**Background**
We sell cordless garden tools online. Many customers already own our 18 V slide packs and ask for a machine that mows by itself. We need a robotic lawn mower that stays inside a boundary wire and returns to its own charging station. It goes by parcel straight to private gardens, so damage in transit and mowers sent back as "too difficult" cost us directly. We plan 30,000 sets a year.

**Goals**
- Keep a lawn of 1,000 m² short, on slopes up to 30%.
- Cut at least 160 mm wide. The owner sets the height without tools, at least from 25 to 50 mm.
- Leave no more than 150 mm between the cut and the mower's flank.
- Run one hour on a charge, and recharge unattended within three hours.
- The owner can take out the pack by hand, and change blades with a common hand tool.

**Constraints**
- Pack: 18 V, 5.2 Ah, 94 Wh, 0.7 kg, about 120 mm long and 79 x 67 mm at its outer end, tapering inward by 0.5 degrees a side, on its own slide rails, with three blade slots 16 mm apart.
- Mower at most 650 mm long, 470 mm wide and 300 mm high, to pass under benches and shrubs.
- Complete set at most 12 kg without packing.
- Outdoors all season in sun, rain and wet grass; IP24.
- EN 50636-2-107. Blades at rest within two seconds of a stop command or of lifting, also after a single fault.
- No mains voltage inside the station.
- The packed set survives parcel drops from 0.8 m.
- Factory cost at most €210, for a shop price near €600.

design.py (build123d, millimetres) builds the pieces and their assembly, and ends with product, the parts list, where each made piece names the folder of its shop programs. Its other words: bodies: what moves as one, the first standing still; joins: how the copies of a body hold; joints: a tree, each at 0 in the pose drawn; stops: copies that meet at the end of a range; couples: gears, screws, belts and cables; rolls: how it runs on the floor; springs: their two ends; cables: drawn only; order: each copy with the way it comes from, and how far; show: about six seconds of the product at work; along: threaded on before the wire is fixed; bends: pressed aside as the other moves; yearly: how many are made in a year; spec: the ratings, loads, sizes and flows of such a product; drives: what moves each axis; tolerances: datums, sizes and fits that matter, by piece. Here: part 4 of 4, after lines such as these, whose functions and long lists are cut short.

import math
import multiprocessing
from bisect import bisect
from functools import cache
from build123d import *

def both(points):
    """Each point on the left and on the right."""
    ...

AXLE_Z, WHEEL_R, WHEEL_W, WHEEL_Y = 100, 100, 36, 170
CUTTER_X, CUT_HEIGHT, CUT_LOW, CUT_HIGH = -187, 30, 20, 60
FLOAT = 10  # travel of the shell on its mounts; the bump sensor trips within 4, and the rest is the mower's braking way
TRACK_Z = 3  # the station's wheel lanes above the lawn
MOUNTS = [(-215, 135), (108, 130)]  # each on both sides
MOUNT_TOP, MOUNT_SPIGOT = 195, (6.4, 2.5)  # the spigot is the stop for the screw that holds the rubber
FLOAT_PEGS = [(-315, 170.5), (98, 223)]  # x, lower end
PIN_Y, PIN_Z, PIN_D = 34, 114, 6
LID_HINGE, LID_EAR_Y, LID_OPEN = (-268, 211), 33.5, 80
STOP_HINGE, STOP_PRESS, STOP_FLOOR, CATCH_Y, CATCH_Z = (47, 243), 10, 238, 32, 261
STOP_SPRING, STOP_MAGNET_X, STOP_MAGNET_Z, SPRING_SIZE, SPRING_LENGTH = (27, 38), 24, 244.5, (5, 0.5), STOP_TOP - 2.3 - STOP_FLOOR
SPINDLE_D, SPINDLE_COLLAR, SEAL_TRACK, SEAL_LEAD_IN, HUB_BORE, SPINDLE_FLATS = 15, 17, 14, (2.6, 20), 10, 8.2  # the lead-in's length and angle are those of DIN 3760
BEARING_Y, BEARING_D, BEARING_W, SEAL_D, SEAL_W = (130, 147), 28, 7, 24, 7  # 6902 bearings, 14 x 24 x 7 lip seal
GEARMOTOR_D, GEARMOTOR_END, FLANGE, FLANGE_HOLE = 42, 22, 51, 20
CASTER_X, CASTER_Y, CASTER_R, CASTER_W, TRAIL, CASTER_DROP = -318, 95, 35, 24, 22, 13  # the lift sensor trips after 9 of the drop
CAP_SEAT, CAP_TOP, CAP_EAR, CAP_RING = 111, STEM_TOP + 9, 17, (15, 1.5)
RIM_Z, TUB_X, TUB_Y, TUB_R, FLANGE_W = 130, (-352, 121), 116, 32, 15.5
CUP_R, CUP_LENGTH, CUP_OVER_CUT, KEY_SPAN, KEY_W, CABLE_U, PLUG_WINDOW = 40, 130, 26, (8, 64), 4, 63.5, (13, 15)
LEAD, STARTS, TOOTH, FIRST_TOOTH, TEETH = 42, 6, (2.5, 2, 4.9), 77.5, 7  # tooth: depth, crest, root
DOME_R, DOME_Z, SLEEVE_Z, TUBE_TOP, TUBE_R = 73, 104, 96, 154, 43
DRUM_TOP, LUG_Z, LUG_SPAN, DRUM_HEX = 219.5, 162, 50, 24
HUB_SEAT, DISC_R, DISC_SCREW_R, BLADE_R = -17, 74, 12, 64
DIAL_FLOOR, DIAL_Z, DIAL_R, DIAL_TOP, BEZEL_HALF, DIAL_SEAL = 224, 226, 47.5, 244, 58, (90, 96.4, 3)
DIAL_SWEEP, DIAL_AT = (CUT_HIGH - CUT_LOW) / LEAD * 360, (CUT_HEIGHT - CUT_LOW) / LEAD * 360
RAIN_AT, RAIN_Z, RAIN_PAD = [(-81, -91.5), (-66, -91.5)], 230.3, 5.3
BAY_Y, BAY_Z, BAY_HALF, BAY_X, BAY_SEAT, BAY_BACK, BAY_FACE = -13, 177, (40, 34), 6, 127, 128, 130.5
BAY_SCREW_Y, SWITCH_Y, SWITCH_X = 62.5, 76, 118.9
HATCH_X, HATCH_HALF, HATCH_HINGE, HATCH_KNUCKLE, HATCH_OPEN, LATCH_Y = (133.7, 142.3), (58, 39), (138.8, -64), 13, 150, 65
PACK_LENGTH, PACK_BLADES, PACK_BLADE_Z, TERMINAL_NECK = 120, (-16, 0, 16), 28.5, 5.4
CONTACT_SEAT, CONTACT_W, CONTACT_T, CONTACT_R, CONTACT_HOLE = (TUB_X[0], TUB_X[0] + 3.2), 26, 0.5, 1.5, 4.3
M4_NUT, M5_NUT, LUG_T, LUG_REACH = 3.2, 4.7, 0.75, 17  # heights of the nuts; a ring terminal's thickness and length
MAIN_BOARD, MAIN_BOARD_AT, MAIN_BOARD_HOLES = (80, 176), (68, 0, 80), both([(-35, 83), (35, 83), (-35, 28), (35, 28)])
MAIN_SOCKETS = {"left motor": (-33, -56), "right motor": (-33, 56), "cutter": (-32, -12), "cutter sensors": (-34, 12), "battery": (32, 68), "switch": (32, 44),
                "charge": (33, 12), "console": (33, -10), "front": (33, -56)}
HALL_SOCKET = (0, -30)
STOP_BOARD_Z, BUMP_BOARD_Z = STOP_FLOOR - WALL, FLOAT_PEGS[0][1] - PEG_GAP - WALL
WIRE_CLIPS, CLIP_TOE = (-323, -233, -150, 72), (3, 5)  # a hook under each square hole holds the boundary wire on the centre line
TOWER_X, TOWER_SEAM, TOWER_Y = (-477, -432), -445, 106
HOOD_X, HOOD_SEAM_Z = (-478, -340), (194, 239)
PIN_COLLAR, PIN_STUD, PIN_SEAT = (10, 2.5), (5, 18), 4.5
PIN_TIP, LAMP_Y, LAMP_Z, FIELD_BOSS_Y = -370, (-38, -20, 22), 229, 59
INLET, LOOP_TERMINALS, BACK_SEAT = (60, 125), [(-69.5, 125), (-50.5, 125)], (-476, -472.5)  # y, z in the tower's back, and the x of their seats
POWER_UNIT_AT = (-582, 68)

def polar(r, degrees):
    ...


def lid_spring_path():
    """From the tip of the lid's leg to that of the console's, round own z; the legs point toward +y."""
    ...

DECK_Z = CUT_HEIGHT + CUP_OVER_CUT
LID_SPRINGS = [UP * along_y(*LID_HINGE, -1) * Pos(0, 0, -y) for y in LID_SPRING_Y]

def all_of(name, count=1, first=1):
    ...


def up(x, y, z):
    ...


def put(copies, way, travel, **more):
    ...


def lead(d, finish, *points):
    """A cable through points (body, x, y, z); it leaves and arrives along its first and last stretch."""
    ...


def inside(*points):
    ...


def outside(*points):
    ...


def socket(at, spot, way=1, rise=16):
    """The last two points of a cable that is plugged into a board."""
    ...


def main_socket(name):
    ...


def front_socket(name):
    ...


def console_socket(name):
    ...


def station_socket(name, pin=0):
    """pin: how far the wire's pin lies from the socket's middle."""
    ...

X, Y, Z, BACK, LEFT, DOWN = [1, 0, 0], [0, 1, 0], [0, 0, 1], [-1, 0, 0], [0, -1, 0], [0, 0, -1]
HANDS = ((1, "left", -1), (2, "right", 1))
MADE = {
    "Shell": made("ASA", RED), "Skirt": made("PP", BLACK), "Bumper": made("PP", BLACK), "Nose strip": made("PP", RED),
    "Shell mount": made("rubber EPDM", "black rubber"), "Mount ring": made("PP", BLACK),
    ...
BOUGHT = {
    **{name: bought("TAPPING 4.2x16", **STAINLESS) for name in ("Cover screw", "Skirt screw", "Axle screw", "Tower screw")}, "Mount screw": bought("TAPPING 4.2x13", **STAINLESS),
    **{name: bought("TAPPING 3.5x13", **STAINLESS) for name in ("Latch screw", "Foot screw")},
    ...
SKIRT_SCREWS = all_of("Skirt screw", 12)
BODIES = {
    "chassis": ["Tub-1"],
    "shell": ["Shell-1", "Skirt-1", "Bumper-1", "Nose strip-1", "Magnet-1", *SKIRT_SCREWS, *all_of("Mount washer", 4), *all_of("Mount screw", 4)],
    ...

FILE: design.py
JOINS = [["Nose strip-1", "Bumper-1", "weld"], ["Magnet-1", "Shell-1", "glue"], ["Magnet-2", "Stop bar-1", "glue"], ["Keypad foil-1", "Cover-1", "glue"], ["Hatch seal-1", "Hatch-1", "glue"],
         ["Hatch pad-1", "Hatch-1", "glue"], ["Magnet-3", "Lid-1", "glue"],
         ["Vent membrane-1", "Cover-1", "glue"], ["Display-1", "Console board-1", "solder"], ["Hatch pin-1", "Battery bay-1", "press"], ["Main switch-1", "Cover-1", "snap"],
         *([pin, "Cover-1", "press"] for pin in all_of("Lid pin", 2) + all_of("Stop bar pin", 2)), *([bush, "Tub-1", "press"] for bush in all_of("Caster bush", 4)),
         *([mount, "Cover-1", "snap"] for mount in all_of("Shell mount", 4)),  # buttoned in like grommets
         *([insert, "Blade disc-1", "press"] for insert in all_of("Disc insert", 3)),  # knurled, and sunk in hot
         *([f"Mount ring-{k}", f"Shell mount-{k}", "snap"] for k in (1, 2, 3, 4)),
         *([blade, "Battery bay-1", "stake"] for blade in all_of("Battery terminal", 3)), *([lamp, "Tower front-1", "glue"] for lamp in all_of("Lamp", 3))]
JOINTS = [
    {"name": "dial", "type": "hinge", "on": "chassis", "moves": "dial", "at": up(CUTTER_X, 0, DIAL_Z), "axis": DOWN, "range": [-DIAL_AT, DIAL_SWEEP - DIAL_AT], "holds_by": ["Dial seal-1", "Dial-1"]},
    {"name": "height", "type": "slide", "on": "chassis", "moves": "deck", "at": up(CUTTER_X, 0, DOME_Z), "axis": Z, "range": [CUT_LOW - CUT_HEIGHT, CUT_HIGH - CUT_HEIGHT]},
    {"name": "cutter", "type": "hinge", "on": "deck", "moves": "disc", "at": up(CUTTER_X, 0, DECK_Z), "axis": Z},
    *({"name": f"blade {k + 1}", "type": "hinge", "on": "disc", "moves": f"blade {k + 1}", "axis": Z,
       "at": up(CUTTER_X + polar(BLADE_R, 120 * k)[0], polar(BLADE_R, 120 * k)[1], CUT_HEIGHT + 0.3)} for k in range(3)),
    # the shell floats on rubber, and its nose gives as far sideways; only the travel along x is listed
    {"name": "bump", "type": "slide", "on": "chassis", "moves": "shell", "at": up(FLOAT_PEGS[1][0], 0, FLOAT_PEGS[1][1] + 3), "axis": X, "range": [-FLOAT, FLOAT]},
    {"name": "stop", "type": "hinge", "on": "chassis", "moves": "stop bar", "at": up(STOP_HINGE[0], 0, STOP_HINGE[1]), "axis": LEFT, "range": [0, STOP_PRESS]},
    {"name": "lid", "type": "hinge", "on": "chassis", "moves": "lid", "at": up(LID_HINGE[0], 0, LID_HINGE[1]), "axis": LEFT, "range": [0, LID_OPEN], "after": {"stop": STOP_PRESS}},
    {"name": "latch", "type": "hinge", "on": "chassis", "moves": "latch", "at": up(HATCH_X[1] + 1.5, BAY_Y + LATCH_Y, BAY_Z), "axis": X, "holds_by": ["Hatch latch-1", "Hatch-1"]},
    {"name": "hatch", "type": "hinge", "on": "chassis", "moves": "hatch", "at": up(HATCH_HINGE[0], BAY_Y + HATCH_HINGE[1], BAY_Z), "axis": DOWN, "range": [0, HATCH_OPEN], "after": {"latch": 180}, "holds_by": "hand"},
    {"name": "battery", "type": "slide", "on": "chassis", "moves": "battery", "at": up(BAY_FACE, BAY_Y, BAY_Z), "axis": X, "range": [0, 160], "comes_out": True, "after": {"latch": 180, "hatch": HATCH_OPEN}},
    # the station is no link of the mower: it stays on the lawn while the mower backs out
    {"name": "undock", "type": "slide", "on": "chassis", "moves": "station", "at": up(0, 0, 0), "axis": BACK, "range": [0, 1300], "loose": True}]
ORDER = [{"put": ["Tub-1"]}, put(["Caster bush-1", "Caster bush-3"], DOWN, 20), put(["Caster bush-2", "Caster bush-4"], Z, 20),
         put(["Main board-1", "Front board-1"], Z, 70), put(all_of("Board screw", 12), Z, 60)]
for k, hand, side in HANDS:
    out, into, pair = [0, side, 0], [0, -side, 0], (2 * k - 1, 2 * k)
    BODIES[f"{hand} wheel"] = [f"{name}-{k}" for name in ("Wheel gearmotor shaft", "Spindle", "Wheel hub", "Wheel", "Tyre", "Wheel face", "Wheel washer", "Wheel nut")] + [f"Wheel bearing inner ring-{n}" for n in pair]
    BODIES[f"{hand} caster"] = [f"{name}-{k}" for name in ("Caster fork", "Caster stem", "Stem clip", "Caster axle", "Axle clip", "Lift magnet")]
    BODIES[f"{hand} caster wheel"] = [f"Caster wheel-{k}"]
    JOINS += [[f"Tyre-{k}", f"Wheel-{k}", "press"],  # stretched on between its lips, and keyed in six slots
              [f"Wheel-{k}", f"Wheel hub-{k}", "overmould"], [f"Wheel face-{k}", f"Wheel-{k}", "snap"], [f"Shaft seal-{k}", f"Axle housing-{k}", "press"],
              [f"Caster stem-{k}", f"Caster fork-{k}", "press"], [f"Lift magnet-{k}", f"Caster stem-{k}", "glue"], [f"Stem clip-{k}", f"Caster stem-{k}", "snap"], [f"Axle clip-{k}", f"Caster axle-{k}", "snap"],
              *([f"Wheel bearing inner ring-{n}", f"Spindle-{k}", "press"] for n in pair)]
    JOINTS += [{"name": f"{hand} wheel", "type": "hinge", "on": "chassis", "moves": f"{hand} wheel", "at": up(0, side * (BEARING_Y[0] + 12), AXLE_Z), "axis": Y},
               {"name": f"{hand} caster", "type": "turn-slide", "on": "chassis", "moves": f"{hand} caster", "at": up(CASTER_X, side * CASTER_Y, DOME_Z), "axis": Z,
                "range": {"slide": [-CASTER_DROP, 0], "turn": [-180, 180]}, "lifted": True, "holds_by": "load"},  # it swivels without end
               {"name": f"{hand} caster wheel", "type": "hinge", "on": f"{hand} caster", "moves": f"{hand} caster wheel", "at": up(CASTER_X + TRAIL, side * CASTER_Y, CASTER_R), "axis": Y}]
    bearing = lambda n: [f"Wheel bearing inner ring-{n}", f"Wheel bearing outer ring-{n}"]
    ORDER += [
        {"group": f"{hand} contact", "steps": [{"put": [f"Contact stud-{k}"]}, put(f"Charging contact-{k}", X, 60), put(f"Contact nut-{k}", X, 20), put(f"Contact washer-{k}", X, 20)]},
        put(f"@{hand} contact", BACK, 25), put(f"Contact nut-{k + 2}", X, 10), put([f"Contact lug-{k}", f"Contact lug sleeve-{k}"], X, 7), put(f"Contact nut-{k + 4}", X, 7),
        {"group": f"{hand} caster", "steps": [{"put": [f"Caster fork-{k}"]}, put(f"Caster stem-{k}", DOWN, 70), put(f"Caster wheel-{k}", DOWN, 70), put(f"Caster axle-{k}", LEFT, 50), put(f"Axle clip-{k}", BACK, 15)]},
        put(f"@{hand} caster", DOWN, 60), put(f"Stem clip-{k}", BACK, 12), put(f"Lift magnet-{k}", Z, 20), put(f"Cap O-ring-{k}", Z, 35), put(f"Caster cap-{k}", Z, 45), put([f"Cap screw-{n}" for n in pair], Z, 30),
        put(f"Hall board-{k}", Z, 20), put(f"Sensor screw-{k}", Z, 20),
        {"group": f"{hand} spindle", "steps": [{"put": [f"Spindle-{k}"]}, put(bearing(pair[0]), into, 20), put(bearing(pair[1]), out, 50)]},
        {"group": f"{hand} axle", "steps": [{"put": [f"Axle housing-{k}"]}, put(f"Shaft seal-{k}", into, 45), put(f"@{hand} spindle", into, 65), put(f"Housing O-ring-{k}", into, 10),
                                            put([f"Wheel gearmotor-{k}", f"Wheel gearmotor shaft-{k}"], into, 25), put(f"Axle gasket-{k}", into, 110)]},
        put(f"@{hand} axle", out, 120), put(all_of("Axle screw", 4, 4 * k - 3), out, 45)]
ORDER += [
    {"group": "cutter cup", "steps": [{"put": ["Motor cup-1"]}, put(["Cutter motor-1", "Cutter motor rotor-1"], Z, 160)]}, put("@cutter cup", Z, 130),
    put("Height drum-1", Z, 45, lead=LEAD, at=up(CUTTER_X, 0, LUG_Z)),
    put("Bellows-1", DOWN, 80), put("Bellows ring-1", DOWN, 80), put(all_of("Ring screw", 4), DOWN, 30), put("Felt ring-1", DOWN, 30), put("Guard-1", DOWN, 40),
    put(all_of("Sealing washer", 4), DOWN, 30), put(all_of("Motor screw, thread lock", 4), DOWN, 30), put("Cutter hub-1", DOWN, 30), put("Hub screw, thread lock-1", DOWN, 20),
    {"group": "disc", "steps": [{"put": ["Blade disc-1"]}, put(all_of("Disc insert", 3), DOWN, 15), put(all_of("Blade", 3), DOWN, 15), put(all_of("Blade screw", 3), DOWN, 15)]},
    put("@disc", DOWN, 30), put(all_of("Disc screw, thread lock", 3), DOWN, 20),
    put("Perimeter seal-1", Z, 20),
    {"group": "bay", "steps": [{"put": ["Battery bay-1"]}, put(all_of("Battery terminal", 3), X, 145), put("Bay gasket-1", BACK, 135)]},
    {"group": "console", "steps": [{"put": ["Console board-1"]}, put("Display-1", Z, 20)]},
    {"group": "cover", "steps": [
        {"put": ["Cover-1"]}, put("Vent membrane-1", DOWN, 100), put("Key mat-1", DOWN, 130), put("@console", DOWN, 130), put(all_of("Console screw", 6), DOWN, 120),
        put(all_of("Hall board", 2, 3), DOWN, 110), put(all_of("Sensor screw", 2, 3), DOWN, 110), put(all_of("Electrode washer", 2), Z, 40), put(all_of("Rain electrode", 2), Z, 40), put(all_of("Electrode nut", 2), DOWN, 100),
        put("@bay", X, 150), put(all_of("Bay screw", 4), X, 25), put("Main switch-1", X, 25),
        put(all_of("Shell mount", 4), Z, 20), put(all_of("Mount ring", 4), DOWN, 20), put("Keypad foil-1", Z, 20)]},
    put("@cover", Z, 120), put(all_of("Cover screw", 14), Z, 40), put(all_of("Roof washer", 2), Z, 20), put(all_of("Roof screw", 2), Z, 30),
    put("Dial seal-1", Z, 30), put("Dial-1", Z, 30), put("Bezel-1", Z, 30), put(all_of("Bezel screw", 4), Z, 30),
    put(all_of("Stop spring", 2), Z, 30),
    {"group": "stop bar", "steps": [{"put": ["Stop bar-1"]}, put("Magnet-2", DOWN, 20)]}, put("@stop bar", Z, 50), put("Stop bar pin-1", LEFT, 40), put("Stop bar pin-2", Y, 40),
    put(all_of("Lid spring", 2), Z, 30), {"group": "lid", "steps": [{"put": ["Lid-1"]}, put("Magnet-3", DOWN, 20)]},
    # the lid comes straight down while the stop bar is pressed, simplified; its springs lie loose in the recess until the pins go in
    {"put": ["@lid"], "path": [[1.7, 0, 0.26], [0, 0, 50]], "aside": dict.fromkeys(all_of("Lid spring", 2), [-0.7, 0, -10])},
    put("Lid pin-1", LEFT, 70), put("Lid pin-2", Y, 70),
    put("Battery-1", X, 150), {"group": "hatch", "steps": [{"put": ["Hatch-1"]}, put("Hatch seal-1", BACK, 20), put("Hatch pad-1", BACK, 20)]}, put("@hatch", X, 30), put("Hatch pin-1", Z, 70)]
for k, hand, side in HANDS:
    out = [0, side, 0]
    ORDER += [{"group": f"{hand} wheel", "steps": [{"put": [f"Wheel hub-{k}"]}, put(f"Wheel-{k}", out, 30), put(f"Tyre-{k}", out, 45)]}, put(f"@{hand} wheel", out, 50),
              put(f"Wheel washer-{k}", out, 25), put(f"Wheel nut-{k}", out, 25), put(f"Wheel face-{k}", out, 35)]
ORDER += [
    {"group": "bumper", "steps": [{"put": ["Bumper-1"]}, put("Nose strip-1", BACK, 20)]},
    {"group": "shell", "steps": [{"put": ["Shell-1"]}, put("Magnet-1", DOWN, 30), put("@bumper", DOWN, 60), put("Skirt-1", DOWN, 60), put(SKIRT_SCREWS, DOWN, 120)]},
    {"put": ["@shell"], "path": [[0, 0, 7], [5, 0, 0], [0, 0, 250]]}, put(all_of("Mount washer", 4), DOWN, 130), put(all_of("Mount screw", 4), DOWN, 130),
    put("Hatch latch-1", X, 20), put("Latch washer-1", X, 25), put("Latch screw-1", X, 30),
    {"group": "tower front", "steps": [{"put": ["Tower front-1"]}, put(all_of("Charging pin", 2), X, 25), put(all_of("Pin washer", 2), BACK, 25), put(all_of("Pin nut", 2), BACK, 25),
                                       *(put([f"Pin lug-{k}", f"Pin lug sleeve-{k}"], BACK, 25) for k in (1, 2)), put(all_of("Pin nut", 2, 3), BACK, 25), put(all_of("Lamp", 3), BACK, 25)]},
    {"group": "tower", "steps": [{"put": ["Tower back-1"]}, put("Station board-1", X, 30), put(all_of("Station screw", 2), X, 30), put("Inlet-1", BACK, 25), put("Inlet nut-1", X, 35),
                                 put(all_of("Loop terminal", 2), BACK, 25), put(all_of("Terminal washer", 2), X, 35), put(all_of("Terminal nut", 2), X, 35),
                                 put("@tower front", X, 30), put("Hood-1", Z, 70), put(all_of("Tower screw", 4), BACK, 50)]},
    {"group": "station", "steps": [{"put": ["Station plate-1"]}, put("@tower", Z, 30), put(all_of("Foot screw", 4), DOWN, 30)]},
    put("@station", BACK, 650), put("Power unit-1", Z, 60), put("Lead plug-1", BACK, 20)]

# Rails: the pack gives 18 V, 10 A fused, through the main switch to the main board; its converter makes 5 V, 0.5 A (Hall sensors of the motors) and 3.3 V, 0.3 A (logic).
# The converter is also fed from the charging contacts, so that a mower with a flat pack wakes up in the station and charges.
# The station's power unit gives 24 V, 3 A; the station board makes 21 V, 2.2 A at most, and switches it onto the pins only while it finds the mower's resistor across them;
# the main board leads that through a diode and its charge switch to the pack. The station board also measures the loop's current, to show a broken wire.
# Wheel motors: a three-phase bridge each on the main board, by an 8-core lead with their Hall lines. Cutter: the third bridge, by a 3-core lead and a 5-core Hall lead, with a loop.
# The controller reads two phase currents of each bridge, and holds them to 2.5 A (wheels) and 5.5 A (cutter).
# Both lift sensors and the bump sensor: 3-core leads to the front board, which carries the boundary coils, then a 7-core lead.
# Keys, display, rain electrodes, stop sensor and lid sensor: console board, 6-core lead.
# STOP, or the open lid, clears a latch on the main board; without the controller, its gates then take the drive off all windings at once, and the controller brakes wheels and blades.
# The latch can be set again only when the bar is up and the lid is shut, after START was pressed.
# The leads between cover and tub have loops that let the cover be lifted by 200 to reach their plugs.
# Plugs, push-on receptacles, the electrodes' ring terminals and the mains plug are left out
bump_x, stop_x, lift_y = FLOAT_PEGS[0][0] - HALL_SOCKET[1], STOP_MAGNET_X, CASTER_Y + HALL_SOCKET[1]
contact_x, pin_x, terminal_x = CONTACT_SEAT[1] + M4_NUT + 1.6, TOWER_X[1] - PIN_SEAT - M5_NUT - 2.6, BACK_SEAT[0] - 5.3
CABLES = [
    lead(4, "black rubber", *inside((-6, -GEARMOTOR_END, 110), (-4, -14, 116), (10, -16, 126), (28, -42, 120), *main_socket("left motor"))),
    lead(4, "black rubber", *inside((-6, GEARMOTOR_END, 110), (-4, 14, 116), (10, 16, 126), (28, 42, 120), *main_socket("right motor"))),
    *(lead(d, colour, *(("deck", CUTTER_X + dx, y, DECK_Z + CABLE_U) for y in (8, 30, 54)),
           *inside((-178 + dx, 82 - dx, 140), (-150, 84 - dx, 170), (-115 - dx, 60 - dx, 160), (-60, 10 - dx, 135), (10, 0, 133 - dx), (30, MAIN_SOCKETS[name][1] * 0.7, 120), *main_socket(name)))
      for name, d, dx, colour in (("cutter", 4.5, -1.6, "black rubber"), ("cutter sensors", 3, 2.3, "grey plastic"))),
    *(lead(2.2, colour, *inside((BAY_X - 7.6, BAY_Y + y, BAY_Z + PACK_BLADE_Z), (-16, BAY_Y + y, 205), (-65, y / 2, 202), (-102, 24 + y / 4, 192), (-84, 56 + y / 4, 180),
                                (-35, 58 + y / 4, 156), (20, 60 + y / 4, 136), (70, 66 + y / 4, 122),
                                *socket(MAIN_BOARD_AT, (MAIN_SOCKETS["battery"][0], MAIN_SOCKETS["battery"][1] + pin))))
      for y, pin, colour in zip(PACK_BLADES, (-5, 0, 5), ("red plastic", "white plastic", "black plastic"))),
    *(lead(2.2, "red plastic", *inside((SWITCH_X - 17, SWITCH_Y, BAY_Z + d), (90, SWITCH_Y, BAY_Z + d), (50, 88 + d, 192), (0, 94 + d, 196), (-30, 92 + d, 174),
                                       (0, 86 + d, 152), (55, 76 + d, 146), (88, 62 + d, 138), (98, 50 + d, 122),
                                       *socket(MAIN_BOARD_AT, (MAIN_SOCKETS["switch"][0], MAIN_SOCKETS["switch"][1] + d)))) for d in (-2, 2)),
    lead(3.5, "grey plastic", *inside(*console_socket("main")[::-1], (-108, -50, 204), (-148, -82, 192), (-146, -100, 164), (-80, -88, 150), (0, -62, 134), (70, -30, 122), *main_socket("console"))),
    lead(3.5, "grey plastic", *inside(*front_socket("main")[::-1], (-300, -30, 126), (-250, -72, 124), (-120, -86, 122), (-30, -84, 127), (40, -76, 126), (90, -60, 116), *main_socket("front"))),
    *(lead(3.5, "grey plastic", *inside((CASTER_X, side * lift_y, CAP_TOP + 5.6), (CASTER_X, side * lift_y, CAP_TOP + 13), (CASTER_X - 4, side * (lift_y - 12), CAP_TOP + 14),
                                         *front_socket(f"{hand} lift"))) for _, hand, side in HANDS),
    lead(3.5, "grey plastic", *inside((bump_x, 0, BUMP_BOARD_Z - 5.6), (bump_x, 0, BUMP_BOARD_Z - 14), (-274, -20, 143), (-296, -40, 146), (-324, -34, 150), (-336, -6, 148), (-328, 24, 148),
                                      (-302, 38, 148), (-282, 22, 139), (-298, 4, 134), (-320, 8, 130), *front_socket("bump"))),
    lead(3.5, "grey plastic", *inside((stop_x, HALL_SOCKET[1], STOP_BOARD_Z - 5.6), (stop_x - 1, HALL_SOCKET[1], STOP_BOARD_Z - 12), (stop_x - 12, -28, 219), (-4, -25, 220), *console_socket("stop"))),
    *(lead(1.4, "blue plastic", *inside((x, y, RAIN_Z - 9), (x, y + 1, 213), (x - 4, y + 18, 207), (-88, -52, 214), *console_socket("rain"))) for x, y in RAIN_AT),
    *(lead(1.8, colour, *inside((contact_x, side * (PIN_Y - LUG_REACH), PIN_Z), (contact_x, side * 10, PIN_Z), (-339, 2 * side, 120), (-316, 26 + side, 124), (-274, 40 + side, 124), (-250, 88 + side, 118), (-120, 98 + side, 118),
                                (-30, 92 + side, 127), (40, 80 + side, 128), (86, 24 + side, 122), *socket(MAIN_BOARD_AT, (MAIN_SOCKETS["charge"][0], MAIN_SOCKETS["charge"][1] + 1.5 * side))))
      for side, colour in ((-1, "black plastic"), (1, "red plastic"))),
    *(lead(1.8, colour, *outside((pin_x, side * PIN_Y, PIN_Z + TRACK_Z - LUG_REACH), (pin_x, side * PIN_Y, 93), (pin_x, side * 24, 90), (pin_x, 6 + side * 10, 104), *station_socket("pins", 2 * side)))
      for side, colour in ((-1, "black plastic"), (1, "red plastic"))),
    *(lead(1.2, colour, *outside((HOOD_X[1] - 10, y + dy, LAMP_Z), (-362, y + dy, LAMP_Z - 4), (-420, y / 2 + dy, 207), (-452, pin - 10, 170), (-450, pin - 10, 120), *station_socket("lamps", pin)))
      for k, y in enumerate(LAMP_Y) for dy, pin, colour in ((-1.25, 2 * k - 3, "black plastic"), (1.25, 3, "red plastic"))),
    *(lead(1.8, "blue plastic", *outside((BACK_SEAT[0] + 19, y, z), (-451, y, z - 1), (-448, y / 2 - 15, 112), *station_socket("loop", pin))) for (y, z), pin in zip(LOOP_TERMINALS, (-1.25, 1.25))),

    # the boundary wire's two ends: one comes round the lawn, the other runs under the plate's centre line and leads the mower in
    *(lead(2.4, "#1f9e78 plastic", *outside((terminal_x, y, z + 2), (terminal_x, y, z - 12), *way)) for (y, z), way in zip(LOOP_TERMINALS, (
        [(-496, -78, 66), (-520, -110, 26), (-560, -212, 4), (-640, -240, 1.5)],
        [(-490, -48, 70), (-506, -38, 22), (-514, -18, 4), (-508, -2, 1.5), (-496, 0, 1.5), (-478, 0, 1.5), (-400, 0, 5), *((x, 0, CLIP_TOE[1] + 1.3) for x in (-350, *WIRE_CLIPS)),
         (84, 0, 5), (98, 0, 1.5), (112, 0, 1.5), (135, 0, 1.5)]))),
    lead(4, "black rubber", *outside((BACK_SEAT[0] + 18, *INLET), (-451, 59, 124), (-448, 44, 112), *station_socket("supply"))),
    lead(5.5, "black rubber", *outside((POWER_UNIT_AT[0], POWER_UNIT_AT[1] + 71, 18), (POWER_UNIT_AT[0] - 4, 175, 16), (-620, 235, 8), (-590, 300, 8), (-530, 260, 10), (-520, 160, 14), (-510, 84, 36),
                                       *((BACK_SEAT[0] - 25, INLET[0], INLET[1] - dz) for dz in (50, 27)))),
    lead(6, "black rubber", *outside((POWER_UNIT_AT[0], POWER_UNIT_AT[1] - 71, 18), (POWER_UNIT_AT[0] + 4, -30, 16),
                                     *((-610 + polar(82 + 6 * (k % 3), 20 - 45 * k)[0], -112 + polar(78 + k, 20 - 45 * k)[1], 4 + 0.8 * k) for k in range(19))))]

product = {
    "name": "Robotic lawn mower with charging station",
    "yearly": 30000,
    "pieces": {**{name: {"folder": name.lower().replace(" ", "_"), **words} for name, words in MADE.items()}, **BOUGHT},
    "bodies": BODIES, "joins": JOINS, "joints": JOINTS, "order": ORDER, "cables": CABLES,
    "drives": [*({"joint": f"{hand} wheel", "by": [f"Wheel gearmotor-{k}", f"Wheel gearmotor shaft-{k}"], "rated": 2.5, "peak": 5, "speed": 180} for k, hand, _ in HANDS),
               {"joint": "cutter", "by": ["Cutter motor-1", "Cutter motor rotor-1"], "rated": 0.16, "peak": 0.3, "speed": 20400}],
    "couples": [{"follows": "height", "drive": "dial", "ratio": LEAD / 360, "between": ["Motor cup-1", "Height drum-1"], "starts": STARTS}],
    "stops": [*({"joint": "dial", "at": at, "between": ["Dial-1", "Cover-1"]} for at in (-DIAL_AT, DIAL_SWEEP - DIAL_AT)), {"joint": "hatch", "at": HATCH_OPEN, "between": ["Hatch-1", "Skirt-1"]}],
    "springs": [*({"copy": f"Stop spring-{k}", "from": ["chassis", up(STOP_SPRING[0], side * STOP_SPRING[1], STOP_FLOOR)],
                   "to": ["stop bar", up(STOP_SPRING[0], side * STOP_SPRING[1], STOP_FLOOR + SPRING_LENGTH)]} for k, _, side in HANDS),
                *({"copy": f"Lid spring-{k}", **{end: [body, list((place * Pos(tip)).position)] for end, body, tip in (("from", "chassis", last @ 1), ("to", "lid", first @ 0))}}
                  for first, _, last in [lid_spring_path()] for k, place in enumerate(LID_SPRINGS, 1)),
                # the rubber posts bend sideways, and the bellows only folds: neither is a coil spring
                *({"copy": f"Shell mount-{k + 1}", "from": ["chassis", up(x, y, RIM_Z)], "to": ["shell", up(x, y, MOUNT_TOP)]} for k, (x, y) in enumerate(both(MOUNTS))),
                {"copy": "Bellows-1", "from": ["chassis", up(CUTTER_X, 0, DOME_Z)], "to": ["deck", up(CUTTER_X, 0, DECK_Z)]}],
    "tolerances": {"Spindle": {"features": [{"at": [SPINDLE_D / 2, 0, y + BEARING_W / 2], "size": [0, 0.011]} for y in BEARING_Y]},  # ground: a light press in the 6902 bearings
                   "Axle housing": {"features": [{"at": [BEARING_D / 2, 0, BEARING_Y[1]], "size": "H7"}]}},
    "bends": [[f"Charging contact-{k}", f"Charging pin-{k}"] for k in (1, 2)],
    "rolls": {"along": X, "wheels": [[f"{hand} {wheel}", f"{tyre}-{k}"] for k, hand, _ in HANDS for wheel, tyre in (("wheel", "Tyre"), ("caster wheel", "Caster wheel"))]},
    "show": [{"move": {"roll": 1250, "undock": 1250}, "seconds": 1.8},
             {"move": {"stop": STOP_PRESS}, "seconds": 0.3}, {"move": {"lid": LID_OPEN}, "seconds": 0.6}, {"move": {"dial": 180}, "seconds": 0.8},
             {"move": {"lid": 0}, "seconds": 0.5}, {"move": {"stop": 0}, "seconds": 0.2},
             {"move": {"roll": 620, "undock": 620, "cutter": -2160}, "seconds": 2, "steady": True}, {"move": {"roll": 0, "undock": 0}, "seconds": 1}],
    "spec": {"grams": 10500, "volts": 18, "watts": 70, "ip": 24, "run_hours": 1, "use": "outdoor, wet"}}  # 8.5 kg mower, and an estimate of 2 kg for station and power unit
